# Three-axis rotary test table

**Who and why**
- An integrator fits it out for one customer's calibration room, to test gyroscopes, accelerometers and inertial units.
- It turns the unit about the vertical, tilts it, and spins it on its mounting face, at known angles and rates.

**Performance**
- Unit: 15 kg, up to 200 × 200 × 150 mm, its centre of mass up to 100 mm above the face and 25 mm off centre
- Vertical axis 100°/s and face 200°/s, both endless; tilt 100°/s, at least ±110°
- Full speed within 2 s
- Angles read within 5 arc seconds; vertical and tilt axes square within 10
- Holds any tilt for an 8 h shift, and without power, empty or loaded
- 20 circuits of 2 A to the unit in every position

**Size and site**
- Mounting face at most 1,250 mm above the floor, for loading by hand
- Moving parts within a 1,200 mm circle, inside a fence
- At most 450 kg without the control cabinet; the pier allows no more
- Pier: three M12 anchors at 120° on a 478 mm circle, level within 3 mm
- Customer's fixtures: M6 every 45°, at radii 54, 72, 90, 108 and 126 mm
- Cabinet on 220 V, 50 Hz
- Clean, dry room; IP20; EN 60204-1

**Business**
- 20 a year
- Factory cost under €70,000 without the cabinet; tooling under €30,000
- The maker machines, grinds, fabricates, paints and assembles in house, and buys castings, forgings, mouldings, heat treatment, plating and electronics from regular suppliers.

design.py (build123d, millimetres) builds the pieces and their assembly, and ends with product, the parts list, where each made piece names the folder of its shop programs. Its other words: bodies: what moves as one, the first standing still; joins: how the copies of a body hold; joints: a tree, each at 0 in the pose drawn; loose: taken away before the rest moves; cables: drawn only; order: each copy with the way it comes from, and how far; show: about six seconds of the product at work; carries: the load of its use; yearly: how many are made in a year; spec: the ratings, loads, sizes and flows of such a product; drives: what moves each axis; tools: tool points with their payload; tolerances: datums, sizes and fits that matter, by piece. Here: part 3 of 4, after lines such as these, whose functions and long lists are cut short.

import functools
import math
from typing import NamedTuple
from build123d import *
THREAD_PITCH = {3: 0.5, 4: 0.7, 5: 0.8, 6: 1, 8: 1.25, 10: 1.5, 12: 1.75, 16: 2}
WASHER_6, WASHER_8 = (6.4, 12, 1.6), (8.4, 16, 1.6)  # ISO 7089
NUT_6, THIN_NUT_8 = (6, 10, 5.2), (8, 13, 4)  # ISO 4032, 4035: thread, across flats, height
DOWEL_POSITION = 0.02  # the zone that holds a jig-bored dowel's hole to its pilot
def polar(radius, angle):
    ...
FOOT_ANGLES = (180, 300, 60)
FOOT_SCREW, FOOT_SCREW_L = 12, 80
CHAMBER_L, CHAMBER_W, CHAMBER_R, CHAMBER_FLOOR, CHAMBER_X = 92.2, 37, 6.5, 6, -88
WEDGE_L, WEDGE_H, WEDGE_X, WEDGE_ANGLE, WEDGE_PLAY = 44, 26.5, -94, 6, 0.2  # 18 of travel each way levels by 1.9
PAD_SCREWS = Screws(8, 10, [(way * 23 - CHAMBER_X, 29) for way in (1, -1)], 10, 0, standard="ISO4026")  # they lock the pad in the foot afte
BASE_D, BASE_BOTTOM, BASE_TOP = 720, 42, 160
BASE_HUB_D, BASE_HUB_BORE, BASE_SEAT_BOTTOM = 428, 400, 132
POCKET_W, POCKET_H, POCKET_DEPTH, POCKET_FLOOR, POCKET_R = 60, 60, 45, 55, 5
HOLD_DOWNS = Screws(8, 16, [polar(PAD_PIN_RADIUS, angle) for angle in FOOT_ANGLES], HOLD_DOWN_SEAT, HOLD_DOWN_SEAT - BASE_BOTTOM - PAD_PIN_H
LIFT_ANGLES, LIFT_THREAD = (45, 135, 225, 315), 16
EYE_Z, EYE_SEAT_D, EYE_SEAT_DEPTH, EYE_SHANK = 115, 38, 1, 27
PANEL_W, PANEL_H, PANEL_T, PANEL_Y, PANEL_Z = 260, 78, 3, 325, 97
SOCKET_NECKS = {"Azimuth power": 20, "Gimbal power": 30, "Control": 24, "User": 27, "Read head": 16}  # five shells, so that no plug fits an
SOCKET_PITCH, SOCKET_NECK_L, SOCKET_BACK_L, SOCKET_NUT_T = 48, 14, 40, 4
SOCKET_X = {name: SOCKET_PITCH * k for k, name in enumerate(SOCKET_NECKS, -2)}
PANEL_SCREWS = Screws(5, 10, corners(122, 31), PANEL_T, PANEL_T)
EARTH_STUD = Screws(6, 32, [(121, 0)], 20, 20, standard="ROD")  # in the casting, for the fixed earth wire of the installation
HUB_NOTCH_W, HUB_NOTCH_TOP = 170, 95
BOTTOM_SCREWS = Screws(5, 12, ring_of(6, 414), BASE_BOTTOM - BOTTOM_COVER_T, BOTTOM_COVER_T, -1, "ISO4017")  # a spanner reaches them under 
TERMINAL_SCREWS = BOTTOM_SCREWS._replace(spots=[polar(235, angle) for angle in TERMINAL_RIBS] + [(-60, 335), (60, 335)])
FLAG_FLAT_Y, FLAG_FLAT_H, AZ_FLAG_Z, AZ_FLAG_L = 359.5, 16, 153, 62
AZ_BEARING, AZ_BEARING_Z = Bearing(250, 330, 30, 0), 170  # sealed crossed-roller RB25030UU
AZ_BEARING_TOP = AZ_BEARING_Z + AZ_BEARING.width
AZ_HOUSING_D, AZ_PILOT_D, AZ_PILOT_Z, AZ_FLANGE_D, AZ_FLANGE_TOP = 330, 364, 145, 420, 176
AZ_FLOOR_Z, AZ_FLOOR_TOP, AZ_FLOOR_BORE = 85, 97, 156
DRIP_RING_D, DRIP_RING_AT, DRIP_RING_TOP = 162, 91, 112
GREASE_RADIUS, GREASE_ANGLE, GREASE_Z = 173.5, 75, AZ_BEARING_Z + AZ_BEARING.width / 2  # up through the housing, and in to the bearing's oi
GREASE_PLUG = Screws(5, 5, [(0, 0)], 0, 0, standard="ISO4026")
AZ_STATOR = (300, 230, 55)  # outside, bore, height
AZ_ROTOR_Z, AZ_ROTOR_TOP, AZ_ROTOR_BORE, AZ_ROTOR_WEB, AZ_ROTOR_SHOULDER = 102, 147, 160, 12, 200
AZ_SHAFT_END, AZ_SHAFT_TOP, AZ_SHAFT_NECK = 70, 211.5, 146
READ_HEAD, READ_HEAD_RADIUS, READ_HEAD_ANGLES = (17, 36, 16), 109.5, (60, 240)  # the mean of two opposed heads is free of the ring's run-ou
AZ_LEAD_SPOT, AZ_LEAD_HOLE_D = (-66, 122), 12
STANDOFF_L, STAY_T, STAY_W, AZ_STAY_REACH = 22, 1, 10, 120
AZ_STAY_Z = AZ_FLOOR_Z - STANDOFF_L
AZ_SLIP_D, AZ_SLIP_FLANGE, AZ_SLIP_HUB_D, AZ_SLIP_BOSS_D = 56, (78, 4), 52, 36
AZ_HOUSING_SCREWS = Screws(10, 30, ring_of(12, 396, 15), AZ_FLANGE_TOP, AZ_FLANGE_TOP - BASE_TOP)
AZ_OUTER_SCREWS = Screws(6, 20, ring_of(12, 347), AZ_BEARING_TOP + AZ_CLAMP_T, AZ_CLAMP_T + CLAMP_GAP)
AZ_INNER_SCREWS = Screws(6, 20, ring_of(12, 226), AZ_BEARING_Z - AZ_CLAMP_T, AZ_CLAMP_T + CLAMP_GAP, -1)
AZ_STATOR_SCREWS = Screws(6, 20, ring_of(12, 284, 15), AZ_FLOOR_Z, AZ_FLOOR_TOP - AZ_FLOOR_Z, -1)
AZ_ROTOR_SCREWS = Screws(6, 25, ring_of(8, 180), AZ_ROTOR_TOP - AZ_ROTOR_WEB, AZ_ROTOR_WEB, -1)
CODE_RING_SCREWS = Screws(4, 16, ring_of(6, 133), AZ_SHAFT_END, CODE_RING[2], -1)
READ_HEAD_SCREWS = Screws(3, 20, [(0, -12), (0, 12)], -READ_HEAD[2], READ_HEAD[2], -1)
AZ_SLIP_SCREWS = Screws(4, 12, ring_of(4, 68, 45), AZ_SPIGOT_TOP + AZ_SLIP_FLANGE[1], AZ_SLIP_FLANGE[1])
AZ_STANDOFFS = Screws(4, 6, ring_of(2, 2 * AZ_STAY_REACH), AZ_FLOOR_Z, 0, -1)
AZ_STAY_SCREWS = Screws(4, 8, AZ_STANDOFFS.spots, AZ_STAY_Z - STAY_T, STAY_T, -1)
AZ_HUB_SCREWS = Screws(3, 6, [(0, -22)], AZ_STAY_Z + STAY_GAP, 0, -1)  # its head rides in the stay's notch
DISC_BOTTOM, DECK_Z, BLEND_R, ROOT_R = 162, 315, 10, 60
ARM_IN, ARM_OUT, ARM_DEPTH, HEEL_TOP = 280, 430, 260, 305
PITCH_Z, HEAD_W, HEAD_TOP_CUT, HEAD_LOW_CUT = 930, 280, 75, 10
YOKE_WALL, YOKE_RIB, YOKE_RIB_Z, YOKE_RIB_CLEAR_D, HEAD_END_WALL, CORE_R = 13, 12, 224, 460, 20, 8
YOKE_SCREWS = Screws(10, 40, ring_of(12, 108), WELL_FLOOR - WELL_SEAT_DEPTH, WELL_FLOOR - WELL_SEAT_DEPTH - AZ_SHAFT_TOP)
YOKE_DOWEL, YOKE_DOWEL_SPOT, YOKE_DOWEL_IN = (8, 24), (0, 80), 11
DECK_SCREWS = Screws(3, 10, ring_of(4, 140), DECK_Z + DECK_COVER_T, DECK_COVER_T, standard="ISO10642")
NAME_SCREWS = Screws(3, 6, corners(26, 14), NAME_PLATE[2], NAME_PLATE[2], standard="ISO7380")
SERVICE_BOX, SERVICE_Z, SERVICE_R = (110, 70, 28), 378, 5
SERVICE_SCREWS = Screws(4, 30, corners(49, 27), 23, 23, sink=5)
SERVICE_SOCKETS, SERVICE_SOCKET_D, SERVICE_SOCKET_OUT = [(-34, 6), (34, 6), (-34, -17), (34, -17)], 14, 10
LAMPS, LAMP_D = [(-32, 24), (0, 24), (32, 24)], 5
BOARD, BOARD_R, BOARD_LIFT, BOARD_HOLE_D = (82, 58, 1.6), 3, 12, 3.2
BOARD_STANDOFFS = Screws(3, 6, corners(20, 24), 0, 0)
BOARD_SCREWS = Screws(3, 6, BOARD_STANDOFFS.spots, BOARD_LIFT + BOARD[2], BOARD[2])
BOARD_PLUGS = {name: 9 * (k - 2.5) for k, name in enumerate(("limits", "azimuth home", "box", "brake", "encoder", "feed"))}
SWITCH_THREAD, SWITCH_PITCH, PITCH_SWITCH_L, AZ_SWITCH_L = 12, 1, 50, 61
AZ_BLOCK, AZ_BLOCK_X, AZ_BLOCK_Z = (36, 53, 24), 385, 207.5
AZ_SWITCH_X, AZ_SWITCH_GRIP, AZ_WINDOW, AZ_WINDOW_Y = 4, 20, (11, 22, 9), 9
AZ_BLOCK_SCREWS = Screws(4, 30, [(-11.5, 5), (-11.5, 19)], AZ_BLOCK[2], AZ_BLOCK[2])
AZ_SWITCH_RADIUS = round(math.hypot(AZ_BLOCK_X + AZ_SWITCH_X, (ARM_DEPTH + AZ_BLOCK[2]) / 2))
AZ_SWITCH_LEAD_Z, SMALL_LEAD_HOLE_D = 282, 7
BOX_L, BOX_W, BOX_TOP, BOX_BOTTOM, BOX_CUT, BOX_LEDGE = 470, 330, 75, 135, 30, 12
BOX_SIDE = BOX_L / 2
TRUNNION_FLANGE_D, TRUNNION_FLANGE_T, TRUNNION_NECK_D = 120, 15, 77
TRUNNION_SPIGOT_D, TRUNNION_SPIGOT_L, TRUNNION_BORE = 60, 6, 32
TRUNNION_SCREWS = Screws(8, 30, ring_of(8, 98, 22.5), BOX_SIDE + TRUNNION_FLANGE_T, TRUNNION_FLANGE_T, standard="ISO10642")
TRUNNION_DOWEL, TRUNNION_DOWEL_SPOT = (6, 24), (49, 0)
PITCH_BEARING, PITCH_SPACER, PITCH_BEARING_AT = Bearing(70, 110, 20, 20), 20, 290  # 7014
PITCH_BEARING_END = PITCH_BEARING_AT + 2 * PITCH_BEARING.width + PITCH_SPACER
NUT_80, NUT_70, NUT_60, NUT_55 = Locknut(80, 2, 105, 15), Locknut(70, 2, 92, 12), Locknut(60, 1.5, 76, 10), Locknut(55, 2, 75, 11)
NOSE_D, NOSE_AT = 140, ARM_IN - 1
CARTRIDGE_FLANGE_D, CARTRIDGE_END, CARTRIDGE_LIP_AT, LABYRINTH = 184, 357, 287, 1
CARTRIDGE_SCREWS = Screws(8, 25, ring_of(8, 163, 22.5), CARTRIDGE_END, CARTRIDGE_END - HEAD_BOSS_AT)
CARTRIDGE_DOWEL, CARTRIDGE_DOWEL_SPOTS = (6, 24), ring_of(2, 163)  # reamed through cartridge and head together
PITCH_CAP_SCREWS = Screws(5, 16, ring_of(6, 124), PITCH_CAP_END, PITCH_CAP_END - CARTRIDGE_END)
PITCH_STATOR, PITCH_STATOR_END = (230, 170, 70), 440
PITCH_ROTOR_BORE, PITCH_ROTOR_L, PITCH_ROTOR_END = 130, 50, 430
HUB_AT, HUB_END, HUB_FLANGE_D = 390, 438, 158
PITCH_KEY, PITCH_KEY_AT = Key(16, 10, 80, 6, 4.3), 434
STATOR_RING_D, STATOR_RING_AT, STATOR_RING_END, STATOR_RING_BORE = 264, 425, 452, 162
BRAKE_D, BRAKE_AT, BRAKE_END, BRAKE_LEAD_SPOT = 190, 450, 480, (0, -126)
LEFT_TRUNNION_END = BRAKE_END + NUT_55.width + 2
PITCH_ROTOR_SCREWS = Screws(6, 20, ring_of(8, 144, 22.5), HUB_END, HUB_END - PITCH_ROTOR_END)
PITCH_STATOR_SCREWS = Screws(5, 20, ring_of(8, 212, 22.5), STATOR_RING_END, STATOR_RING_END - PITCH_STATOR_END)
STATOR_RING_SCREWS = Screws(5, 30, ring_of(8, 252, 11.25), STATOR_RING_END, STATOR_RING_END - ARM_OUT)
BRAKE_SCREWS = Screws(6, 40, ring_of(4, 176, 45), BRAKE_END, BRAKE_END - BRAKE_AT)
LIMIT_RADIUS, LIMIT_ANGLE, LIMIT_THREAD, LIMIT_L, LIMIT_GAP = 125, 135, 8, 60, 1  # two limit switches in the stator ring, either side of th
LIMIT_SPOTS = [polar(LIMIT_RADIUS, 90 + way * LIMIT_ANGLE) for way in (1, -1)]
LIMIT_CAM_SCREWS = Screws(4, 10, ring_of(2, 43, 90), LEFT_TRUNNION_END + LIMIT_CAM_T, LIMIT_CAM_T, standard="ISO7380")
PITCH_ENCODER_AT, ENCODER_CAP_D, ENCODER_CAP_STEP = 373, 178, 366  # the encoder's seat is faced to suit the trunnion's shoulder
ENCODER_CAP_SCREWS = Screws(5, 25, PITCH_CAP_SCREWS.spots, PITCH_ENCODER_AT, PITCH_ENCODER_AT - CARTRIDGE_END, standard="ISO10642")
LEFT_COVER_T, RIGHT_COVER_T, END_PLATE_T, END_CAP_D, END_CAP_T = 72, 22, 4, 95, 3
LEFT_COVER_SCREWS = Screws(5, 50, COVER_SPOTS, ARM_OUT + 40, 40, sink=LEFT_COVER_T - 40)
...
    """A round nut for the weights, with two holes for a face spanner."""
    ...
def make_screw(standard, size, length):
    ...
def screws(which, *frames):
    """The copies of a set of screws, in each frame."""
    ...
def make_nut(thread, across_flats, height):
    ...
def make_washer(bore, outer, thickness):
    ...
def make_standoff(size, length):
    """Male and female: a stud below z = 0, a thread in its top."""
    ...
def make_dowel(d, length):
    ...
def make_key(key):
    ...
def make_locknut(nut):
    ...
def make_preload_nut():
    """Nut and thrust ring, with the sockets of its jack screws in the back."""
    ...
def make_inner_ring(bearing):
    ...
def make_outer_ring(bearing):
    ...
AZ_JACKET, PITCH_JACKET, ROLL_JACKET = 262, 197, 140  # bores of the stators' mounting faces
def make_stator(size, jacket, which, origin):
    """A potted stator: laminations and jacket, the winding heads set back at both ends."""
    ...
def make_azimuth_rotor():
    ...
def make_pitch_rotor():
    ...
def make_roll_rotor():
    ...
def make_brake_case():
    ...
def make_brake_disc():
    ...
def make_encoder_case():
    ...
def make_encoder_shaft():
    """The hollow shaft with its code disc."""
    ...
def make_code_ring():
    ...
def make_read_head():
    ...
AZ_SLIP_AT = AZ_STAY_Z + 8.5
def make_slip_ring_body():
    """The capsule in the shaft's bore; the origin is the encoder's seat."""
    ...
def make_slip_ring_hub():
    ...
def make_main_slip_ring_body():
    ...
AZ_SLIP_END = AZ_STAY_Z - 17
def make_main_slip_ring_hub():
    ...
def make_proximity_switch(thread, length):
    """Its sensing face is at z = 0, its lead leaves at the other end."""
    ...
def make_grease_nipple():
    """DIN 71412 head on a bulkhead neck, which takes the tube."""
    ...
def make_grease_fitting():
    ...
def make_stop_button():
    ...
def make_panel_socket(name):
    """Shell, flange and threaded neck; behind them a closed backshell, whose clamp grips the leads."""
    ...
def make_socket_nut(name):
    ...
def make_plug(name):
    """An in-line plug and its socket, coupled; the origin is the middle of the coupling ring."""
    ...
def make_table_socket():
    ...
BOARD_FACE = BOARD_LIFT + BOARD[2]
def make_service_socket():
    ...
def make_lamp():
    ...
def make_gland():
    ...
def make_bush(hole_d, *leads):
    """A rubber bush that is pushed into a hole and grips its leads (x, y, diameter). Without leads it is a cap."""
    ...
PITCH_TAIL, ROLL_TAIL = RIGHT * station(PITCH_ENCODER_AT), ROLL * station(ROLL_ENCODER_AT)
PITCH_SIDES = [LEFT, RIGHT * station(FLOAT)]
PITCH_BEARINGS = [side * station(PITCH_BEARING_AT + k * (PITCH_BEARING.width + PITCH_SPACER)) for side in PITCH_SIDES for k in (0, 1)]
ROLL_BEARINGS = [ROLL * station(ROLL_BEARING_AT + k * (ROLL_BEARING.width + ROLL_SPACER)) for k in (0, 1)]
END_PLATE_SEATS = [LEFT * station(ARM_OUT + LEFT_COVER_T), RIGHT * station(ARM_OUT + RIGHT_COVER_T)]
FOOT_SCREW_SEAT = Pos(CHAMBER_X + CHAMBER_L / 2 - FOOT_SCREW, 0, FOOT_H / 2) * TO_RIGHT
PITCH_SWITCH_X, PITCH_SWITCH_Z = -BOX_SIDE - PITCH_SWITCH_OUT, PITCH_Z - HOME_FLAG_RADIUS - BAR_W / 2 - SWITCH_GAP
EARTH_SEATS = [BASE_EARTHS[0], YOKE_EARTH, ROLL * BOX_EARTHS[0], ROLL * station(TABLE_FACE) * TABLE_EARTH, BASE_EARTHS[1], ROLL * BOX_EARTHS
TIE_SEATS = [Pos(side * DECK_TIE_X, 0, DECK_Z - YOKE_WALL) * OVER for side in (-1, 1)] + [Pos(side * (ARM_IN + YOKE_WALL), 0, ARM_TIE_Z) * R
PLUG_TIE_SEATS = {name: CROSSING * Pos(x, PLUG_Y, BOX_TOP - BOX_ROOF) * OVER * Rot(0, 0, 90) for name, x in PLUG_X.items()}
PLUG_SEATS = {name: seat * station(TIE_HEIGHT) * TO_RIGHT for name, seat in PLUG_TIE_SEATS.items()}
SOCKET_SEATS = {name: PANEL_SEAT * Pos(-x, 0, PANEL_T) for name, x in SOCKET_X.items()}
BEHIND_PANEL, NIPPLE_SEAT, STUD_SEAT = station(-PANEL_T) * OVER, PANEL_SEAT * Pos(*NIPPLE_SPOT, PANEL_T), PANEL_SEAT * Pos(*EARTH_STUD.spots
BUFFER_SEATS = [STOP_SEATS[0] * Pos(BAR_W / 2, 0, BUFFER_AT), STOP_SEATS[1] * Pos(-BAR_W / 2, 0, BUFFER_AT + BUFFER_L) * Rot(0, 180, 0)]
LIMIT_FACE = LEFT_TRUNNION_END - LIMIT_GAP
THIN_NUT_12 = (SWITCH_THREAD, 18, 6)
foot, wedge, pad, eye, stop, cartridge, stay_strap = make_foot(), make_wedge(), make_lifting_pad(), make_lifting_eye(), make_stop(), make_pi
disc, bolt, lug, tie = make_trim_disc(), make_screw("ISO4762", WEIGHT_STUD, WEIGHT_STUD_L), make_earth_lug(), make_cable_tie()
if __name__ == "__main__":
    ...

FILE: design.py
    post, thin_nut = make_post(), make_nut(*THIN_NUT_8)
    standoff, board_standoff = make_standoff(STANDOFFS.size, STANDOFF_L), make_standoff(BOARD_STANDOFFS.size, BOARD_LIFT)
    pitch_inner, pitch_outer, roll_inner, roll_outer = (ring(bearing) for bearing in (PITCH_BEARING, ROLL_BEARING) for ring in (make_inner_ring, make_outer_ring))
    tails = [PITCH_TAIL, ROLL_TAIL]
    assembly = Compound(children=[
        make_base(),  # Base-1
        *[place * foot for place in FEET],  # Foot
        *[place * Pos(WEDGE_X, 0, CHAMBER_FLOOR) * wedge for place in FEET],  # Wedge
        *[place * FOOT_SCREW_SEAT * make_screw("ISO4762", FOOT_SCREW, FOOT_SCREW_L) for place in FEET],  # Wedge screw
        *[place * Pos(CHAMBER_X, 0, BASE_BOTTOM) * pad for place in FEET],  # Lifting pad
        *screws(PAD_SCREWS, *[place * PAD_SIDE for place in FEET]),  # Pad screw
        *[Pos(x, y, POCKET_FLOOR) * make_washer(*WASHER_8) for x, y in HOLD_DOWNS.spots],  # Hold-down washer
        *screws(HOLD_DOWNS),  # Hold-down bolt
        FEET[0] * FOOT_SCREW_SEAT * station(FOOT_SCREW / 2) * make_levelling_key(),  # Levelling key-1
        *[radial(angle, BASE_D / 2 - EYE_SEAT_DEPTH, EYE_Z) * eye for angle in LIFT_ANGLES],  # Lifting eye
        *[Rot(0, 0, angle) * station(BOTTOM_SCREWS.seat) * make_bottom_cover() for angle in (0, 180)],  # Bottom cover
        *screws(BOTTOM_SCREWS),  # Bottom cover screw
        station(TERMINAL_SCREWS.seat) * make_terminal_cover(),  # Terminal cover-1
        *screws(TERMINAL_SCREWS),  # Terminal cover screw
        PANEL_SEAT * make_socket_panel(),  # Socket panel-1
        SOCKET_SEATS["Azimuth power"] * make_panel_socket("Azimuth power"),  # Azimuth power socket-1
        SOCKET_SEATS["Azimuth power"] * BEHIND_PANEL * make_socket_nut("Azimuth power"),  # Azimuth power socket nut-1
        SOCKET_SEATS["Gimbal power"] * make_panel_socket("Gimbal power"),  # Gimbal power socket-1
        SOCKET_SEATS["Gimbal power"] * BEHIND_PANEL * make_socket_nut("Gimbal power"),  # Gimbal power socket nut-1
        SOCKET_SEATS["Control"] * make_panel_socket("Control"),  # Control socket-1
        SOCKET_SEATS["Control"] * BEHIND_PANEL * make_socket_nut("Control"),  # Control socket nut-1
        SOCKET_SEATS["User"] * make_panel_socket("User"),  # User socket-1
        SOCKET_SEATS["User"] * BEHIND_PANEL * make_socket_nut("User"),  # User socket nut-1
        SOCKET_SEATS["Read head"] * make_panel_socket("Read head"),  # Read head socket-1
        SOCKET_SEATS["Read head"] * BEHIND_PANEL * make_socket_nut("Read head"),  # Read head socket nut-1
        NIPPLE_SEAT * make_grease_nipple(),  # Grease nipple-1
        NIPPLE_SEAT * BEHIND_PANEL * thin_nut,  # Nipple nut-1
        *screws(EARTH_STUD, PANEL_SEAT),  # Earth stud
        *[STUD_SEAT * station(z) * make_nut(*NUT_6) for z in (0, NUT_6[2] + WASHER_6[2])],  # Earth nut
        STUD_SEAT * station(NUT_6[2]) * make_washer(*WASHER_6),  # Earth washer-1
        *screws(PANEL_SCREWS, PANEL_SEAT),  # Panel screw
        AZ_FLAG_SEAT * make_azimuth_flag(),  # Azimuth flag-1
        Pos(0, AZ_SWITCH_RADIUS, AZ_FLAG_Z - BAR_W / 2) * make_dowel(*AZ_TARGET),  # Target pin-1
        *screws(BAR_SCREWS, AZ_FLAG_SEAT, *STOP_SEATS, HOME_FLAG_SEAT, CROSSING * DOG_SEAT),  # Bar screw

        station(AZ_FLOOR_Z) * make_azimuth_housing(),  # Azimuth housing-1
        *screws(AZ_HOUSING_SCREWS),  # Azimuth housing screw
        GREASE_INLET * make_grease_fitting(),  # Grease fitting-1
        *screws(GREASE_PLUG, GREASE_CROSS),  # Grease plug
        station(DRIP_RING_AT) * make_drip_ring(),  # Drip ring-1
        station(AZ_FLOOR_TOP) * make_stator(AZ_STATOR, AZ_JACKET, AZ_STATOR_SCREWS, AZ_FLOOR_TOP),  # Azimuth stator-1
        *screws(AZ_STATOR_SCREWS),  # Azimuth stator screw
        station(AZ_SHAFT_END) * make_azimuth_shaft(),  # Azimuth shaft-1
        station(AZ_BEARING_Z) * make_inner_ring(AZ_BEARING),  # Azimuth inner ring-1
        station(AZ_BEARING_Z) * make_outer_ring(AZ_BEARING),  # Azimuth outer ring-1
        station(AZ_INNER_SCREWS.seat) * make_inner_clamp_ring(),  # Inner clamp ring-1
        *screws(AZ_INNER_SCREWS),  # Inner clamp screw
        station(AZ_BEARING_TOP) * make_outer_clamp_ring(),  # Outer clamp ring-1
        *screws(AZ_OUTER_SCREWS),  # Outer clamp screw
        station(AZ_ROTOR_Z) * make_azimuth_rotor(),  # Azimuth rotor-1
        *screws(AZ_ROTOR_SCREWS),  # Azimuth rotor screw
        station(AZ_SHAFT_END) * make_code_ring(),  # Code ring-1
        *screws(CODE_RING_SCREWS),  # Code ring screw
        *[seat * make_read_head() for seat in READ_HEAD_SEATS],  # Read head
        *screws(READ_HEAD_SCREWS, *READ_HEAD_SEATS),  # Read head screw
        station(AZ_SLIP_AT) * make_main_slip_ring_body(),  # Main slip ring body-1
        station(AZ_SLIP_END) * make_main_slip_ring_hub(),  # Main slip ring hub-1
        *screws(AZ_SLIP_SCREWS),  # Main slip ring screw
        station(AZ_STAY_SCREWS.seat) * make_azimuth_stay(),  # Azimuth stay-1
        *[place * standoff for place in AZ_STANDOFFS.places()],  # Standoff
        *screws(AZ_STAY_SCREWS),  # Stay screw
        *screws(AZ_HUB_SCREWS),  # Hub screw
        Pos(*YOKE_DOWEL_SPOT, AZ_SHAFT_TOP - YOKE_DOWEL_IN) * make_dowel(*YOKE_DOWEL),  # Yoke dowel-1
        station(AZ_SHAFT_TOP) * make_yoke_shim(),  # Yoke shim-1

        make_yoke(),  # Yoke-1
        *screws(YOKE_SCREWS),  # Yoke screw
        station(DECK_Z) * make_deck_cover(),  # Deck cover-1
        *screws(DECK_SCREWS),  # Deck screw
        NAME_SEAT * make_name_plate(),  # Name plate-1
        *screws(NAME_SCREWS, NAME_SEAT),  # Plate screw
        *[SERVICE_SEAT * place * board_standoff for place in BOARD_STANDOFFS.places()],  # Board standoff
        SERVICE_SEAT * station(BOARD_FACE) * Rot(0, 180, 0) * make_service_board(),  # Service board-1
        *screws(BOARD_SCREWS, SERVICE_SEAT),  # Board screw
        *[SERVICE_SEAT * Pos(x, y, BOARD_FACE) * make_service_socket() for x, y in SERVICE_SOCKETS],  # Service socket
        *[SERVICE_SEAT * Pos(x, y, BOARD_FACE) * make_lamp() for x, y in LAMPS],  # Lamp
        SERVICE_SEAT * make_service_box(),  # Service box-1
        *screws(SERVICE_SCREWS, SERVICE_SEAT),  # Service box screw
        AZ_BLOCK_SEAT * make_switch_block(),  # Switch block-1
        AZ_BLOCK_SEAT * AZ_SWITCH_SEAT * make_proximity_switch(SWITCH_THREAD, AZ_SWITCH_L),  # Azimuth home switch-1
        AZ_BLOCK_SEAT * AZ_SWITCH_SEAT * station(-AZ_BLOCK[1]) * OVER * make_nut(*THIN_NUT_12),  # Switch nut-1
        *screws(AZ_BLOCK_SCREWS, AZ_BLOCK_SEAT),  # Switch block screw
        *[place * stop for place in (*STOP_SEATS, CROSSING * DOG_SEAT)],  # Stop
        *[seat * make_buffer() for seat in BUFFER_SEATS],  # Buffer
        HOME_FLAG_SEAT * make_pitch_flag(),  # Pitch flag-1

        LEFT * station(TRUNNION_AT) * make_left_trunnion(),  # Left trunnion-1
        RIGHT * station(TRUNNION_AT) * make_right_trunnion(),  # Right trunnion-1
        *screws(TRUNNION_SCREWS, LEFT, RIGHT),  # Trunnion screw
        *[side * Pos(*TRUNNION_DOWEL_SPOT, BOX_SIDE + TRUNNION_FLANGE_T - TRUNNION_DOWEL[1]) * make_dowel(*TRUNNION_DOWEL) for side in (LEFT, RIGHT)],  # Trunnion dowel
        *[side * station(NOSE_AT) * cartridge for side in (LEFT, RIGHT)],  # Pitch cartridge
        *screws(CARTRIDGE_SCREWS, LEFT, RIGHT),  # Pitch cartridge screw
        *[side * Pos(x, y, CARTRIDGE_END - CARTRIDGE_DOWEL[1]) * make_dowel(*CARTRIDGE_DOWEL) for side in (LEFT, RIGHT) for x, y in CARTRIDGE_DOWEL_SPOTS],  # Cartridge dowel
        *[place * pitch_inner for place in PITCH_BEARINGS],  # Pitch inner ring
        *[place * pitch_outer for place in PITCH_BEARINGS],  # Pitch outer ring
        *[place * station(PITCH_BEARING.width) * make_pitch_inner_spacer() for place in PITCH_BEARINGS[::2]],  # Pitch inner spacer
        *[place * station(PITCH_BEARING.width) * make_pitch_outer_spacer() for place in PITCH_BEARINGS[::2]],  # Pitch outer spacer
        *[side * station(PITCH_BEARING_END) * make_preload_nut() for side in PITCH_SIDES],  # Preload nut
        LEFT * station(PITCH_BEARING_END) * make_bearing_cap(),  # Bearing cap-1
        *screws(PITCH_CAP_SCREWS, LEFT),  # Bearing cap screw
        LEFT * Pos(NUT_55.thread / 2 - PITCH_KEY.in_shaft, 0, PITCH_KEY_AT) * make_key(PITCH_KEY),  # Pitch key-1
        LEFT * station(HUB_AT) * make_rotor_hub(),  # Rotor hub-1
        LEFT * station(PITCH_ROTOR_END - PITCH_ROTOR_L) * make_pitch_rotor(),  # Pitch rotor-1
        *screws(PITCH_ROTOR_SCREWS, LEFT),  # Pitch rotor screw
        LEFT * station(PITCH_STATOR_END - PITCH_STATOR[2]) * make_stator(PITCH_STATOR, PITCH_JACKET, PITCH_STATOR_SCREWS, PITCH_STATOR_END - PITCH_STATOR[2]),  # Pitch stator-1
        *screws(PITCH_STATOR_SCREWS, LEFT),  # Pitch stator screw
        LEFT * station(STATOR_RING_AT) * make_stator_ring(),  # Stator ring-1
        *screws(STATOR_RING_SCREWS, LEFT),  # Stator ring screw
        LEFT * station(BRAKE_AT) * make_brake_case(),  # Brake case-1
        LEFT * station(HUB_END) * make_brake_disc(),  # Brake disc-1
        *screws(BRAKE_SCREWS, LEFT),  # Brake screw
        LEFT * station(BRAKE_END) * make_locknut(NUT_55),  # Locknut M55-1
        *[LEFT * Pos(x, y, LIMIT_FACE) * make_proximity_switch(LIMIT_THREAD, LIMIT_L) for x, y in LIMIT_SPOTS],  # Limit switch
        *[LEFT * Pos(x, y, STATOR_RING_END) * thin_nut for x, y in LIMIT_SPOTS],  # Limit nut
        LEFT * station(LEFT_TRUNNION_END) * make_limit_cam(),  # Limit cam-1
        *screws(LIMIT_CAM_SCREWS, LEFT),  # Limit cam screw
        RIGHT * station(ENCODER_CAP_AT) * make_encoder_cap(),  # Encoder cap-1
        *screws(ENCODER_CAP_SCREWS, RIGHT),  # Encoder cap screw

        *[tail * make_encoder_case() for tail in tails],  # Encoder case
        *[tail * make_encoder_shaft() for tail in tails],  # Encoder shaft
        *screws(ENCODER_SCREWS, *tails),  # Encoder screw
        *[tail * station(ENCODER_L) * make_locknut(NUT_60) for tail in tails],  # Locknut M60
        *[tail * make_slip_ring_body() for tail in tails],  # Slip ring body
        *[tail * make_slip_ring_hub() for tail in tails],  # Slip ring hub
        *screws(SLIP_SCREWS, *tails),  # Slip ring screw
        *[tail * place * standoff for tail in tails for place in STANDOFFS.places()],  # Standoff
        *[tail * station(STAY_AT) * stay_strap for tail in tails],  # Slip ring stay
        *screws(STAY_SCREWS, *tails),  # Stay screw
        *screws(HUB_SCREWS, *tails),  # Hub screw

        LEFT * station(ARM_OUT) * make_left_cover(),  # Left cover-1
        *screws(LEFT_COVER_SCREWS, LEFT),  # Left cover screw
        RIGHT * station(ARM_OUT) * make_right_cover(),  # Right cover-1
        *screws(RIGHT_COVER_SCREWS, RIGHT),  # Right cover screw
        RIGHT * station(ARM_OUT) * STOP_BUTTON_SEAT * make_stop_button(),  # Stop button-1
        END_PLATE_SEATS[0] * make_left_end_plate(),  # Left end plate-1
        END_PLATE_SEATS[1] * make_right_end_plate(),  # Right end plate-1
        *screws(END_PLATE_SCREWS, *END_PLATE_SEATS),  # End plate screw
        END_PLATE_SEATS[1] * station(END_PLATE_T) * make_end_cap(),  # End cap-1
        *screws(END_CAP_SCREWS, END_PLATE_SEATS[1]),  # End cap screw

        CROSSING * make_box(),  # Box-1
        *screws(BOX_STUDS, CROSSING),  # Box stud
        *[CROSSING * Pos(x, y, BOX_TOP) * make_bush(BOX_HOLE_D) for x, y in BOX_HOLES],  # Hole cap
        CROSSING * BOX_PLATE_SEAT * make_box_plate(),  # Box plate-1
        *screws(BOX_PLATE_SCREWS, CROSSING * BOX_PLATE_SEAT),  # Plate screw
        CROSSING * HATCH_SEAT * make_hatch(),  # Hatch-1
        *screws(HATCH_SCREWS, CROSSING * HATCH_SEAT),  # Hatch screw
        PLUG_SEATS["home"] * make_plug("home"),  # Home plug-1
        PLUG_SEATS["encoder"] * make_plug("encoder"),  # Encoder plug-1
        PLUG_SEATS["motor"] * make_plug("motor"),  # Motor plug-1
        PLUG_SEATS["user"] * make_plug("user"),  # User plug-1
        CROSSING * BRACKET_SEAT * make_switch_bracket(),  # Switch bracket-1
        *screws(BRACKET_SCREWS, CROSSING * BRACKET_SEAT),  # Bracket screw
        Pos(PITCH_SWITCH_X, 0, PITCH_SWITCH_Z) * make_proximity_switch(SWITCH_THREAD, PITCH_SWITCH_L),  # Pitch home switch-1
        Pos(PITCH_SWITCH_X, 0, PITCH_Z - BOX_BOTTOM - BRACKET_DROP) * OVER * make_nut(*THIN_NUT_12),  # Switch nut-2
        Pos(*GLAND_SPOT, PITCH_Z - BOX_BOTTOM) * OVER * make_gland(),  # Gland-1
        ROLL * station(ROLL_CARTRIDGE_AT) * make_roll_cartridge(),  # Roll cartridge-1
        *screws(ROLL_CARTRIDGE_SCREWS, ROLL),  # Roll cartridge screw
        *[place * roll_inner for place in ROLL_BEARINGS],  # Roll inner ring
        *[place * roll_outer for place in ROLL_BEARINGS],  # Roll outer ring
        ROLL_BEARINGS[0] * station(ROLL_BEARING.width) * make_roll_inner_spacer(),  # Roll inner spacer-1
        ROLL_BEARINGS[0] * station(ROLL_BEARING.width) * make_roll_outer_spacer(),  # Roll outer spacer-1
        ROLL * station(RETAINER_COLLAR_AT) * make_retainer(),  # Retainer-1
        *screws(RETAINER_SCREWS, ROLL),  # Retainer screw
        ROLL * station(SPINDLE_AT) * make_spindle(),  # Spindle-1
        ROLL * station(ROLL_BEARING_END) * make_locknut(NUT_80),  # Locknut M80-1
        ROLL * Pos(NUT_70.thread / 2 - ROLL_KEY.in_shaft, 0, ROLL_KEY_AT) * make_key(ROLL_KEY),  # Roll key-1
        ROLL * station(ROLL_ROTOR_AT) * make_roll_rotor(),  # Roll rotor-1
        ROLL * station(ROLL_ROTOR_END) * make_locknut(NUT_70),  # Locknut M70-1
        ROLL * station(ROLL_STATOR_END - ROLL_STATOR[2]) * make_stator(ROLL_STATOR, ROLL_JACKET, ROLL_STATOR_SCREWS, ROLL_STATOR_END - ROLL_STATOR[2]),  # Roll stator-1
        *screws(ROLL_STATOR_SCREWS, ROLL),  # Roll stator screw
        ROLL * station(HOUSING_AT) * make_drive_housing(),  # Drive housing-1
        *screws(HOUSING_SCREWS, ROLL),  # Drive housing screw
        ROLL * station(END_COVER_AT) * make_end_cover(),  # End cover-1
        *screws(END_COVER_SCREWS, ROLL),  # End cover screw
        *[ROLL * Pos(x, y, HOUSING_END) * OVER * bolt for x, y in WEIGHT_SPOTS],  # Weight bolt
        *[ROLL * station(END_COVER_END + k * WEIGHT_T) * disc for k in range(WEIGHTS)],  # Trim disc
        *[ROLL * Pos(x, y, WEIGHTS_END) * post for x, y in WEIGHT_SPOTS],  # Post
        ROLL * Pos(*TABLE_DOWEL_SPOT, TABLE_UNDER - TABLE_DOWEL[1] / 2) * make_dowel(*TABLE_DOWEL),  # Table dowel-1
        ROLL * station(TABLE_FACE) * make_table(),  # Table-1
        *screws(TABLE_SCREWS, ROLL),  # Table screw
        *[ROLL * station(TABLE_FACE) * place * make_table_socket() for place in TABLE_SOCKET_SEATS],  # Table socket

        *[seat * lug for seat in EARTH_SEATS],  # Earth lug
        *screws(EARTH_SCREWS, *EARTH_SEATS),  # Earth screw

        *[seat * tie for seat in (*TIE_SEATS, *PLUG_TIE_SEATS.values())],  # Cable tie
        Pos(*AZ_LEAD_SPOT, AZ_FLOOR_Z) * OVER * make_bush(AZ_LEAD_HOLE_D, (0, 0, MOTOR_LEAD_D)),  # Motor lead bush-1
        AZ_SWITCH_LEAD_SEAT * make_bush(SMALL_LEAD_HOLE_D, (0, 0, SWITCH_LEAD_D)),  # Switch lead bush-1
        Pos(TRUNNION_AT, 0, PITCH_Z) * TO_LEFT * make_bush(TRUNNION_BORE, *[(-y, z, d) for y, z, d in TRUNNION_LANES.values()]),  # Trunnion bush-1
    ])


# ---------------------------------------------------------------- product
def made(name, material, finish, **more):
    return name, {"folder": name.lower().replace(" ", "_"), "material": material, "finish": finish, **more}


def bought(name, what, finish, grams, *threads):
    return name, {"bought": what, "finish": finish, "grams": grams, **({"threads": list(threads)} if threads else {})}


def thread(male, d, pitch, start, end, spot=(0, 0)):
    return {"male": male, "d": d, "pitch": pitch, "from": [*spot, start], "to": [*spot, end]}


def threads_for(which, origin=0, depth=0):
    """The tapped holes that a bought part has for a set of screws."""
    mouth = which.seat - origin - which.way * which.grip
    depth = depth or which.length - which.grip + 2 * THREAD_PITCH[which.size]
    return [thread(False, which.size, THREAD_PITCH[which.size], mouth, mouth - which.way * depth, spot) for spot in which.spots]


def fully_threaded(name, size, length, grams):
    return bought(name, f"socket head cap screw M{size}x{length}, threaded to the head", "blackened steel", grams, thread(True, size, THREAD_PITCH[size], 0, -length))


def locknut(nut, what, grams):
    return bought(f"Locknut M{nut.thread}", f"{what} M{nut.thread}x{nut.pitch}", "blackened steel", grams, thread(False, nut.thread, nut.pitch, 0, nut.width))


def jig_bored(face, pilot_d, into):
    """The table's dowel, placed from the seating face and the pilot. Its hole runs up (into 1) or down from that face."""
    datums = [[*polar(SPINDLE_D / 2 - 2, 22.5), face], [pilot_d / 2, 0, face - SPINDLE_SPIGOT_L / 2]]
    return {"datums": datums, "features": [{"at": [*TABLE_DOWEL_SPOT, face + into * TABLE_DOWEL[1] / 4], "position": DOWEL_POSITION}]}


def parallel_key(name, key, grams):
    return bought(name, f"parallel key DIN 6885 A {key.width}x{key.height}x{key.length}", "steel", grams)


def panel_socket(name, insert, grams):
    """A socket and its nut."""
    neck = SOCKET_NECKS[name]
    return [bought(f"{name} socket", f"keyed circular socket with backshell and cable clamp, M{neck}x1 neck, {insert}", "nickel", grams, thread(True, neck, 1, 0, -SOCKET_NECK_L)),
            bought(f"{name} socket nut", f"connector nut M{neck}x1", "nickel", neck // 3, thread(False, neck, 1, 0, SOCKET_NUT_T))]


def bush(name, what, grams):
    return name, {"bought": what, "finish": "black rubber", "material": "rubber", "grams": grams}


def standoff_threads(size, length):
    return thread(True, size, THREAD_PITCH[size], 0, -STANDOFFS.length), thread(False, size, THREAD_PITCH[size], length, length - 2.25 * size)


SCREW_SETS = {
    "Bottom cover screw": BOTTOM_SCREWS, "Panel screw": PANEL_SCREWS, "Bar screw": BAR_SCREWS, "Azimuth housing screw": AZ_HOUSING_SCREWS, "Azimuth stator screw": AZ_STATOR_SCREWS,
    "Inner clamp screw": AZ_INNER_SCREWS, "Outer clamp screw": AZ_OUTER_SCREWS, "Azimuth rotor screw": AZ_ROTOR_SCREWS, "Code ring screw": CODE_RING_SCREWS,
    "Read head screw": READ_HEAD_SCREWS, "Main slip ring screw": AZ_SLIP_SCREWS, "Stay screw": STAY_SCREWS, "Hub screw": HUB_SCREWS, "Yoke screw": YOKE_SCREWS,
    "Deck screw": DECK_SCREWS, "Plate screw": NAME_SCREWS, "Board screw": BOARD_SCREWS, "Service box screw": SERVICE_SCREWS, "Switch block screw": AZ_BLOCK_SCREWS,
    "Trunnion screw": TRUNNION_SCREWS, "Pitch cartridge screw": CARTRIDGE_SCREWS, "Bearing cap screw": PITCH_CAP_SCREWS, "Pitch rotor screw": PITCH_ROTOR_SCREWS,
    "Pitch stator screw": PITCH_STATOR_SCREWS, "Stator ring screw": STATOR_RING_SCREWS, "Brake screw": BRAKE_SCREWS, "Encoder cap screw": ENCODER_CAP_SCREWS,
    "Encoder screw": ENCODER_SCREWS, "Slip ring screw": SLIP_SCREWS, "Left cover screw": LEFT_COVER_SCREWS, "Right cover screw": RIGHT_COVER_SCREWS,
    "End plate screw": END_PLATE_SCREWS, "End cap screw": END_CAP_SCREWS, "Box stud": BOX_STUDS, "Bracket screw": BRACKET_SCREWS, "Roll cartridge screw": ROLL_CARTRIDGE_SCREWS,
    "Retainer screw": RETAINER_SCREWS, "Roll stator screw": ROLL_STATOR_SCREWS, "Drive housing screw": HOUSING_SCREWS, "End cover screw": END_COVER_SCREWS,
    "Table screw": TABLE_SCREWS, "Earth screw": EARTH_SCREWS, "Pad screw": PAD_SCREWS, "Hold-down bolt": HOLD_DOWNS, "Terminal cover screw": TERMINAL_SCREWS,
    "Earth stud": EARTH_STUD, "Grease plug": GREASE_PLUG, "Limit cam screw": LIMIT_CAM_SCREWS, "Hatch screw": HATCH_SCREWS,
}


def copies(name, first, last=None):
    return [f"{name}-{k}" for k in range(first, (last or first) + 1)]


def of(name, *sets):
    """The copies of a screw's first set, or of the sets with those numbers."""
    count = len(SCREW_SETS[name].spots)
    return [copy for k in sets or [1] for copy in copies(name, (k - 1) * count + 1, k * count)]


def one(*names):
    return [name if name[-1].isdigit() and "-" in name else f"{name}-1" for name in names]


def put(what, way=None, travel=0):
    step = {"put": one(what) if isinstance(what, str) and what[0] != "@" else [what] if isinstance(what, str) else what}
    return step | ({"from": list(way), "travel": travel} if way else {})


def drive_in(name, way, *sets):
    which = SCREW_SETS[name]
    return put(of(name, *sets), way, which.length + (STOP_L if which is BAR_SCREWS else which.sink) + 5)


def group(name, *steps):
    return {"group": name, "steps": list(steps)}


PLUGS = [f"{name.capitalize()} plug-1" for name in PLUG_BODIES]
ABOVE, BELOW, FRONT, REAR, FROM_LEFT, FROM_RIGHT = (0, 0, 1), (0, 0, -1), (0, -1, 0), (0, 1, 0), (-1, 0, 0), (1, 0, 0)


def outward(angle):
    return *polar(1, angle), 0


def earth_steps(k, way):
    return [put(f"Earth lug-{k}", way, 25), put(of("Earth screw", k), way, 30)]


def foot_steps(k, angle):
    return [group(f"wedge {k}", put(f"Wedge-{k}"), put(f"Wedge screw-{k}", outward(angle), 90)),
            group(f"foot {k}", put(f"Foot-{k}"), put(f"@wedge {k}", ABOVE, 45), put(f"Lifting pad-{k}", ABOVE, 25), drive_in("Pad screw", outward(angle + 90), k))]


def hold_down_steps(k, angle):
    return [put(f"Hold-down {name}-{k}") | {"path": [[0, 0, lift], [*polar(POCKET_DEPTH, angle), 0]]} for name, lift in (("washer", 5), ("bolt", 20))]


def through_hatch(what, *first):
    return put(what) | {"path": [*first, [0, BOX_W / 2 + TRUNNION_BORE, 0]]}


def pitch_side_steps(k, way, shaft):
    return [put(shaft, way, 280), drive_in("Trunnion screw", way, k), put(f"Trunnion dowel-{k}", way, 30), put(f"Pitch cartridge-{k}", way, 230),
            put(copies("Cartridge dowel", 2 * k - 1, 2 * k), way, 115), drive_in("Pitch cartridge screw", way, k),
            put(one(f"Pitch inner ring-{2 * k - 1}", f"Pitch outer ring-{2 * k - 1}"), way, 220), put(one(f"Pitch inner spacer-{k}", f"Pitch outer spacer-{k}"), way, 200),
            put(one(f"Pitch inner ring-{2 * k}", f"Pitch outer ring-{2 * k}"), way, 180), put(f"Preload nut-{k}", way, 160)]


def tail_steps(k, way):
    return [put(one(f"Encoder case-{k}", f"Encoder shaft-{k}"), way, 70), drive_in("Encoder screw", way, k), put(f"Locknut M60-{k}", way, 30),
            put(one(f"Slip ring body-{k}", f"Slip ring hub-{k}"), way, 100), drive_in("Slip ring screw", way, k), put(copies("Standoff", 2 * k + 1, 2 * k + 2), way, 40),
            drive_in("Hub screw", way, k + 1), put(f"Slip ring stay-{k}", way, 25), drive_in("Stay screw", way, k + 1)]


# Screws, box studs and locknuts go in with thread-locking compound; not so the earth screws, the feet's screws, the posts and the covers' screws.
# On site the base is levelled by the wedges and turned to north; then the pad screws and the foundation's three anchors are tightened.
# Rotors and stators meet on guide rods, since the magnets pull. The box hangs from a hoist until both trunnions run in their bearings.
ORDER = [
    *[step for k, angle in enumerate(FOOT_ANGLES, 1) for step in foot_steps(k, angle)],
    group("azimuth flag", put("Azimuth flag"), put("Target pin", ABOVE, 20)),
    group("panel", put("Socket panel"), put("Grease nipple", REAR, 20), put("Nipple nut", FRONT, 20),
          *[step for name in SOCKET_NECKS for step in (put(f"{name} socket", REAR, 45), put(f"{name} socket nut", FRONT, 45))]),
    group("azimuth shaft", put("Azimuth shaft"), put(one("Azimuth inner ring", "Azimuth outer ring"), BELOW, 140), put("Inner clamp ring", BELOW, 110), drive_in("Inner clamp screw", BELOW),
          put("Azimuth rotor", BELOW, 90), drive_in("Azimuth rotor screw", BELOW), put("Yoke dowel", ABOVE, 20)),
    group("azimuth unit", put("Azimuth housing"), drive_in("Grease plug", outward(GREASE_ANGLE)), put("Grease fitting", BELOW, 70), put("Drip ring", ABOVE, 115),
          put("Azimuth stator", ABOVE, 110), drive_in("Azimuth stator screw", BELOW), put("@azimuth shaft", ABOVE, 140),
          put("Outer clamp ring", ABOVE, 35), drive_in("Outer clamp screw", ABOVE), put("Code ring", BELOW, 20), drive_in("Code ring screw", BELOW), put(copies("Read head", 1, 2), BELOW, 25),
          drive_in("Read head screw", BELOW, 1, 2), put(one("Main slip ring body", "Main slip ring hub"), ABOVE, 190), drive_in("Main slip ring screw", ABOVE),
          put(copies("Standoff", 1, 2), BELOW, 30), drive_in("Hub screw", BELOW), put("Azimuth stay", BELOW, 25), drive_in("Stay screw", BELOW),
          put("Motor lead bush", BELOW, 20), *earth_steps(1, BELOW), *earth_steps(5, BELOW)),
    group("base", put("Base"), *[put(f"Lifting eye-{k}", outward(angle), 35) for k, angle in enumerate(LIFT_ANGLES, 1)], put("@azimuth unit", ABOVE, 125),
          drive_in("Azimuth housing screw", ABOVE), put("@panel", REAR, 80), drive_in("Panel screw", REAR),
          drive_in("Earth stud", REAR), put("Earth nut-1", REAR, 25), put("Earth washer", REAR, 25), put("Earth nut-2", REAR, 25),
          put(copies("Bottom cover", 1, 2), BELOW, 15), drive_in("Bottom cover screw", BELOW), put("Terminal cover", BELOW, 15), drive_in("Terminal cover screw", BELOW),
          put("@azimuth flag", REAR, 15), drive_in("Bar screw", REAR, 1)),
    group("spindle", put("Spindle"), put(one("Roll inner ring", "Roll outer ring"), BELOW, 280), put(one("Roll inner spacer", "Roll outer spacer"), BELOW, 260),
          put(one("Roll inner ring-2", "Roll outer ring-2"), BELOW, 170), put("Locknut M80", BELOW, 150)),
    group("roll cartridge", put("Roll cartridge"), put("@spindle", ABOVE, 290), put("Retainer", ABOVE, 145), drive_in("Retainer screw", ABOVE),
          put("Roll key", FROM_RIGHT, 15), put("Roll rotor", BELOW, 100), put("Locknut M70", BELOW, 70), put("Table dowel", ABOVE, 20)),
    group("table", put("Table"), *earth_steps(4, BELOW)),
    group("drive housing", put("Drive housing"), put("Roll stator", ABOVE, 55), drive_in("Roll stator screw", BELOW)),
    group("end cover", put("End cover"), put(copies("Weight bolt", 1, 8), ABOVE, 75)),
    group("box", put("Box"), *[through_hatch(tie, [0, 0, -20]) for tie in copies("Cable tie", 5, 8)], put("@roll cartridge", BELOW, 330), drive_in("Roll cartridge screw", BELOW), put("@drive housing", BELOW, 110), drive_in("Drive housing screw", BELOW),
          *earth_steps(3, BELOW), *earth_steps(6, BELOW), *tail_steps(2, BELOW), put("@end cover", BELOW, 45), drive_in("End cover screw", BELOW),
          drive_in("Box stud", ABOVE), put(copies("Hole cap", 1, len(BOX_HOLES)), ABOVE, 20), put("@table", ABOVE, 20), drive_in("Table screw", ABOVE),
          put(copies("Table socket", 1, 2), ABOVE, 25), put("Box plate", FRONT, 10), drive_in("Plate screw", FRONT, 2), put("Stop-3", FROM_RIGHT, 15), drive_in("Bar screw", FROM_RIGHT, 5),
          put("Gland", BELOW, 15), put("Switch bracket", BELOW, 15), drive_in("Bracket screw", BELOW), put("Pitch home switch", BELOW, 25), put("Switch nut-2", BELOW, 45)),
    group("left trunnion", put("Left trunnion"), put("Pitch key", FRONT, 15)),
    group("yoke", put("Yoke"), put(copies("Cable tie", 1, 2), BELOW, 150), put("Switch lead bush", FRONT, 20),
          *[put(f"Cable tie-{k}") | {"path": [[side * 65, 0, 0], [0, 0, PITCH_Z - ARM_TIE_Z], [side * 90, 0, 0]]} for k, side in ((3, -1), (4, 1))]),
    group("pitch rotor", put("Rotor hub"), put("Pitch rotor", FROM_RIGHT, 50), drive_in("Pitch rotor screw", FROM_LEFT)),
    group("pitch stator", put("Stator ring"), put("Pitch stator", FROM_RIGHT, 25), drive_in("Pitch stator screw", FROM_LEFT)),
    group("board", put("Service board"), put(copies("Service socket", 1, 4) + copies("Lamp", 1, 3), FROM_LEFT, 10)),
    group("switch block", put("Switch block"), put("Azimuth home switch", BELOW, 70), put("Switch nut", ABOVE, 15)),
    group("right cover", put("Right cover"), put("Stop button", BELOW, 20)),
    put([f"@foot {k}" for k in (1, 2, 3)]), put("@base", ABOVE, 30), *[step for k, angle in enumerate(FOOT_ANGLES, 1) for step in hold_down_steps(k, angle)],
    put("Levelling key", FROM_LEFT, 55), put("Yoke shim", ABOVE, 20), put("@yoke", ABOVE, 80), drive_in("Yoke screw", ABOVE),
    put(copies("Stop", 1, 2), FROM_LEFT, 15), drive_in("Bar screw", FROM_LEFT, 2, 3), put("Buffer-1", FRONT, 20), put("Buffer-2", REAR, 20),
    put("Pitch flag", FROM_RIGHT, 15), drive_in("Bar screw", FROM_RIGHT, 4),
    put("@box", FRONT, 330),
    *pitch_side_steps(1, FROM_LEFT, "@left trunnion"), *pitch_side_steps(2, FROM_RIGHT, "Right trunnion"),
    put("Bearing cap", FROM_LEFT, 155), drive_in("Bearing cap screw", FROM_LEFT), put("@pitch rotor", FROM_LEFT, 125), put("@pitch stator", FROM_LEFT, 135), drive_in("Stator ring screw", FROM_LEFT),
    put(one("Brake case", "Brake disc"), FROM_LEFT, 65), drive_in("Brake screw", FROM_LEFT), put("Locknut M55", FROM_LEFT, 25),
    put(copies("Limit switch", 1, 2), FROM_LEFT, 65), put(copies("Limit nut", 1, 2), FROM_LEFT, 45), put("Limit cam", FROM_LEFT, 10), drive_in("Limit cam screw", FROM_LEFT),
    put("Encoder cap", FROM_RIGHT, 90), drive_in("Encoder cap screw", FROM_RIGHT), *tail_steps(1, FROM_RIGHT), *earth_steps(2, FROM_RIGHT),
    through_hatch("Trunnion bush", [HATCH_X - TRUNNION_AT, 0, 0]), *[through_hatch(plug) for plug in PLUGS], put("Hatch", REAR, 10), drive_in("Hatch screw", REAR),
    *[put(disc, BELOW, 65) for disc in copies("Trim disc", 1, WEIGHTS)], put(copies("Post", 1, 8), BELOW, 30),
    put("@switch block", FRONT, 15), drive_in("Switch block screw", FRONT), put("Name plate", FRONT, 10), drive_in("Plate screw", FRONT),
    put(copies("Board standoff", 1, 4), FROM_LEFT, 15), put("@board", FROM_LEFT, 15), drive_in("Board screw", FROM_LEFT), put("Service box", FROM_LEFT, 45), drive_in("Service box screw", FROM_LEFT),
    put("Left cover", FROM_LEFT, 75), drive_in("Left cover screw", FROM_LEFT), put("Left end plate", FROM_LEFT, 15), drive_in("End plate screw", FROM_LEFT),
    put("@right cover", FROM_RIGHT, 30), drive_in("Right cover screw", FROM_RIGHT), put("Right end plate", FROM_RIGHT, 15), drive_in("End plate screw", FROM_RIGHT, 2),
    put("End cap", FROM_RIGHT, 10), drive_in("End cap screw", FROM_RIGHT), put("Deck cover", ABOVE, 15), drive_in("Deck screw", ABOVE),
]


def tail_fixed(k):
    """What stands still at a shaft's encoder end."""
    return [f"Encoder case-{k}", f"Slip ring hub-{k}", f"Slip ring stay-{k}", *copies("Standoff", 2 * k + 1, 2 * k + 2), *of("Encoder screw", k), *of("Stay screw", k + 1), *of("Hub screw", k + 1)]


def tail_turning(k):
    return [f"Encoder shaft-{k}", f"Locknut M60-{k}", f"Slip ring body-{k}", *of("Slip ring screw", k)]


def first_sets(*names):
    return [copy for name in names for copy in of(name)]


BODIES = {
    "base": ["Base-1"],
    "yoke": [*one("Yoke", "Azimuth shaft", "Azimuth inner ring", "Inner clamp ring", "Azimuth rotor", "Code ring", "Main slip ring body", "Yoke dowel", "Yoke shim", "Deck cover", "Name plate",
                  "Service board", "Service box", "Switch block", "Azimuth home switch", "Switch nut", "Pitch flag", "Bearing cap", "Pitch stator", "Stator ring", "Brake case", "Encoder cap",
                  "Left cover", "Right cover", "Stop button", "Left end plate", "Right end plate", "End cap", "Earth lug-2", "Earth screw-2", "Switch lead bush"), *copies("Cable tie", 1, 4),
             *first_sets("Inner clamp screw", "Azimuth rotor screw", "Code ring screw", "Main slip ring screw", "Yoke screw", "Deck screw", "Plate screw", "Board screw", "Service box screw",
                         "Switch block screw", "Bearing cap screw", "Pitch stator screw", "Stator ring screw", "Brake screw", "Encoder cap screw", "Left cover screw", "Right cover screw", "End cap screw"),
             *copies("Board standoff", 1, 4), *copies("Service socket", 1, 4), *copies("Lamp", 1, 3), *copies("Stop", 1, 2), *copies("Pitch cartridge", 1, 2), *copies("Pitch outer ring", 1, 4),
             *copies("Buffer", 1, 2), *copies("Cartridge dowel", 1, 4), *copies("Limit switch", 1, 2), *copies("Limit nut", 1, 2),
             *copies("Pitch outer spacer", 1, 2), *of("Bar screw", 2, 3, 4), *of("Pitch cartridge screw", 1, 2), *of("End plate screw", 1, 2), *tail_fixed(1)],
    "box": [*one("Box", "Left trunnion", "Right trunnion", "Pitch key", "Rotor hub", "Pitch rotor", "Brake disc", "Locknut M55", "Stop-3", "Box plate", "Switch bracket", "Pitch home switch",
                 "Switch nut-2", "Gland", "Roll cartridge", "Roll outer spacer", "Retainer", "Roll stator", "Drive housing", "End cover", "Earth lug-3", "Earth screw-3", "Trunnion bush"),
            *copies("Hole cap", 1, len(BOX_HOLES)), *one("Limit cam", "Hatch", "Earth lug-6", "Earth screw-6"), *first_sets("Limit cam screw", "Hatch screw"), *copies("Cable tie", 5, 8), *PLUGS,
            *first_sets("Pitch rotor screw", "Box stud", "Bracket screw", "Roll cartridge screw", "Retainer screw", "Roll stator screw", "Drive housing screw", "End cover screw"),
            *copies("Trunnion dowel", 1, 2), *copies("Pitch inner ring", 1, 4), *copies("Pitch inner spacer", 1, 2), *copies("Preload nut", 1, 2), *copies("Roll outer ring", 1, 2),
            *copies("Trim disc", 1, WEIGHTS), *copies("Weight bolt", 1, 8), *copies("Post", 1, 8), *of("Trunnion screw", 1, 2), *of("Bar screw", 5), *of("Plate screw", 2), *tail_turning(1), *tail_fixed(2)],
    "table": [*one("Table", "Spindle", "Roll inner spacer", "Locknut M80", "Roll key", "Roll rotor", "Locknut M70", "Table dowel", "Earth lug-4", "Earth screw-4"), *copies("Roll inner ring", 1, 2),
              *copies("Table socket", 1, 2), *of("Table screw"), *tail_turning(2)],
    "levelling key": ["Levelling key-1"],
}


def cable(body, d, *points):
    """A cable along straight runs, with bends of three and a half diameters' radius."""
    points = [Vector(point) for point in points]
    ways = [(b - a).normalized() for a, b in zip(points, points[1:])]
    through = [(points[0], ways[0])]
    for corner, before, after in zip(points[1:], ways, ways[1:]):
        lead = 3.5 * d * math.tan(math.radians(before.get_angle(after)) / 2)
        through += [(corner - before * lead, before), (corner + after * lead, after)]
    through.append((points[-1], ways[-1]))
    return {"d": d, "finish": "black rubber", "through": [[body, [round(v, 2) for v in place], [round(v, 4) for v in way]] for place, way in through]}


def behind_socket(name, aside=0, rise=0):
    """The way out of a socket's backshell."""
    return [(SOCKET_X[name] + aside, y, PANEL_Z + rise) for y in (PANEL_BACK, PANEL_BACK - 18)]


def from_panel(d, name, x, height, *rest, aside=0):
    """From a socket to the notch in the base's hub, which it passes at x."""
    return cable("base", d, *behind_socket(name, aside), (x, BASE_HUB_D / 2, height), *rest)


def to_read_head(angle, *round_the_ring):
    """Round the code ring by those angles, and in to a head."""
    return [(*polar(radius, at), HEAD_LEAD_Z) for radius, at in (*[(AZ_HOUSING_D / 2, at) for at in (*round_the_ring, angle)], (READ_HEAD_RADIUS + READ_HEAD[0] / 2, angle))]


def from_board(d, plug, depth, *rest, rise=0):
    y, z = BOARD_PLUGS[plug], SERVICE_Z + rise
    return cable("yoke", d, (-ARM_OUT - BOARD_LIFT, y, z), (-depth, y, z), *rest)


def in_box(d, *points):
    return cable("box", d, *[(x, y, PITCH_Z + z) for x, y, z in points])


def on_roll(radius, angle, at):
    """A point in the box, from its place on the roll axis."""
    return *polar(radius, -angle), -at


def on_pitch(radius, angle, at):
    y, z = polar(radius, angle)
    return at, y, PITCH_Z + z


def by_plug(lane, drop, *rest):
    """Two cables: from the pitch slip ring to a plug under the box's roof, and from it down to the height drop and on."""
    (y, z, d), x = TRUNNION_LANES[lane], PLUG_X[lane]
    return [in_box(d, (PITCH_SLIP_IN, y, z), (210, y, z), (x, -8, PLUG_Z), (x, PLUG_Y - PLUG_L / 2, PLUG_Z)),
            in_box(d, (x, PLUG_Y + PLUG_L / 2, PLUG_Z), (x, PLUG_Y + PLUG_L, PLUG_Z), (x, PLUG_Y + PLUG_L, drop), *rest)]


def under_deck(lane, x):
    y, off = YOKE_LANES[lane]
    return x, y, DECK_Z - YOKE_WALL - TIE_HEIGHT - off


def up_arm(lane, side, top):
    """From under the deck, round the arm's root and up through its tie."""
    y, off = YOKE_LANES[lane]
    x, cut = ARM_IN + YOKE_WALL + TIE_HEIGHT + off, 40 + 0.6 * off
    return under_deck(lane, side * (x - cut)), (side * x, y, under_deck(lane, x)[2] + cut), (side * x, y, top)


def from_well(lane, x):
    """Up from the main slip ring to a lane."""
    return (x, YOKE_LANES[lane][0], AZ_SLIP_TOP), under_deck(lane, x)


def across(lane, depth, y):
    """Down from the board, past the left arm's root at y, and into a lane."""
    z = under_deck(lane, 0)[2]
    return (-depth, y, z), (-300, y, z), under_deck(lane, -DECK_TIE_X - 40)


def to_limit_switch(lane, way):
    """From the board up the left arm, and through the head's end wall."""
    x, y, _ = top = up_arm(lane, -1, 715)[-1]
    switch = [on_pitch(LIMIT_RADIUS, 90 - way * LIMIT_ANGLE, at) for at in (20 - ARM_OUT + HEAD_END_WALL, LIMIT_L - LIMIT_FACE)]
    return from_board(3, "limits", 400 + 3 * way, (-400 - 3 * way, BOARD_PLUGS["limits"], 470), (x, y - 12, 580), (x, y, 640), top, (*switch[0][:2], PITCH_Z - HEAD_W / 2), *switch, rise=3 * way)


def earth_wire(body, lug, bends, *rest):
    """From a lug: bends are (along the lug, above its seat), the rest is in the product's frame."""
    height = LUG_BARREL_D / 2
    near = [(EARTH_SEATS[lug - 1] * Pos(x, 0, z or height)).position for x, z in [(LUG_REACH, 0), *bends]]
    return cable(body, EARTH_WIRE_D, *near, *rest) | {"finish": "#9acd32 plastic"}


AZ_BOSS_Z, AZ_SLIP_TOP = AZ_STAY_Z - 10, AZ_SLIP_SCREWS.seat
PITCH_SLIP_IN, BOSS_AT, ENCODER_LEAD_AT = PITCH_ENCODER_AT + SHAFT_TAIL - SLIP_L, STAY_AT + 8, 24
STOP_LEAD_X, PANEL_BACK, TABLE_LEAD_Z = ARM_OUT + RIGHT_COVER_T / 2, PANEL_Y + PANEL_T - SOCKET_BACK_L, PITCH_Z - TABLE_FACE - 19
ROLL_LEAD_AT = 226  # between the roll encoder and the end cover
TO_ROLL_BOSS = [(56, ROLL_LEAD_AT), (30, ROLL_ENCODER_AT + BOSS_AT), (SLIP_BOSS_D / 2, ROLL_ENCODER_AT + BOSS_AT)]  # radius, station
AZ_SWITCH_TOP = (AZ_BLOCK_X + AZ_SWITCH_X, -(ARM_DEPTH + AZ_BLOCK[2]) / 2, AZ_BLOCK_Z - AZ_BLOCK[1] / 2 + AZ_SWITCH_L)
HEAD_LEAD_Z, PLUG_Z, GREASE_TUBE_Z = AZ_FLOOR_Z - 12, BOX_TOP - BOX_ROOF - TIE_HEIGHT, HUB_NOTCH_TOP - 8
YOKE_LANES = {"slip ring": (4.8, 0), "motor": (3.5, 4), "feed": (3.5, -4), "encoder": (-4, -4.3), "azimuth home": (-7.2, 0.6), "box": (-2.8, 1.5), "stop": (-2.5, 6.5), "earth": (1, -7.8),
              "brake": (-4, 0), "front limit": (-3, -5), "rear limit": (2, -5)}  # in the ties: y, and off the wall

# Rails, all from the control cabinet (220 V, 50 Hz, 10 A breaker), which is left out. Its two-channel emergency stop takes in the gate of the fence that the table stands in,
# and the two contacts of the stop button. It brakes the axes, then opens the drives' contactor and the brake's circuit; without power the contactor shorts the windings, which stops azimuth and roll.
#   three servo drives on a 310 V link, 8 A peak for azimuth, 6 A for pitch, 3 A for roll; 1.5 mm2 cores, 10 A rings and contacts
#   24 V 2 A control supply, through the main slip ring to the service board (2 A fuse in a holder), which feeds the four switches and gives both encoders 5 V 1 A
#   the brake's 24 V 1 A goes from that fuse through a contact of the safety relay; the board switches the coil's other end, so that either of the two closes the brake
# Azimuth power socket: azimuth drive -> azimuth stator with its thermistor.   Read head socket: both read heads (5 V 0.2 A each) -> azimuth drive, which takes their mean.
# Gimbal power socket: pitch and roll drives -> main slip ring -> pitch stator; and on through the pitch slip ring and the motor plug -> roll stator; their thermistors back.
# Earth: the stud on the panel takes a fixed wire, and each power socket has a leading earth contact with a lug of its own on the azimuth housing.
#   A ring of each slip ring leads on to the lugs of yoke, box and table; a second lug in the drive housing feeds the table's ring. No earth current crosses a bearing.
# Control socket: 24 V, the safety relay's contact, the pitch drive's brake output, pitch encoder, azimuth home and limit signals <-> main slip ring <-> service board, which reaches the brake,
#   the pitch encoder, the azimuth home switch and both limit switches (the pitch drive's limit inputs: either stops it and drops the brake).
#   The board's "box" plug sends 5 V and 24 V through the pitch slip ring -> roll encoder (5 V 0.2 A) and pitch home switch; their signals come back over both slip rings.
#   The stop button's contacts run straight to the main slip ring.
# User socket: 24 circuits of 2 A, under 50 V -> main, pitch and roll slip rings -> the two table sockets.
# The pitch slip ring's leads are plugged behind the hatch, the pitch motor's under the deck cover. A lead that passes a drilled way has crimped contacts, which go into
# their housing after it is threaded. Each run is drawn as one cable, and only the box's plugs are drawn
CABLES = [
    from_panel(MOTOR_LEAD_D, "Azimuth power", AZ_LEAD_SPOT[0], 52, (*AZ_LEAD_SPOT, 52), (*AZ_LEAD_SPOT, AZ_FLOOR_TOP)),
    *[from_panel(9, name, 3 * x, AZ_BOSS_Z, (x, 70, AZ_BOSS_Z), (x, math.sqrt((AZ_SLIP_BOSS_D / 2) ** 2 - x ** 2), AZ_BOSS_Z)) for name, x in (("Gimbal power", -11), ("Control", 0), ("User", 11))],
    from_panel(5, "Read head", 66, HEAD_LEAD_Z, (66, 185, HEAD_LEAD_Z), *to_read_head(READ_HEAD_ANGLES[0]), aside=-3),
    from_panel(5, "Read head", 75, HEAD_LEAD_Z, (75, 180, HEAD_LEAD_Z), *to_read_head(READ_HEAD_ANGLES[1], 30, -10, -50, -90), aside=3),
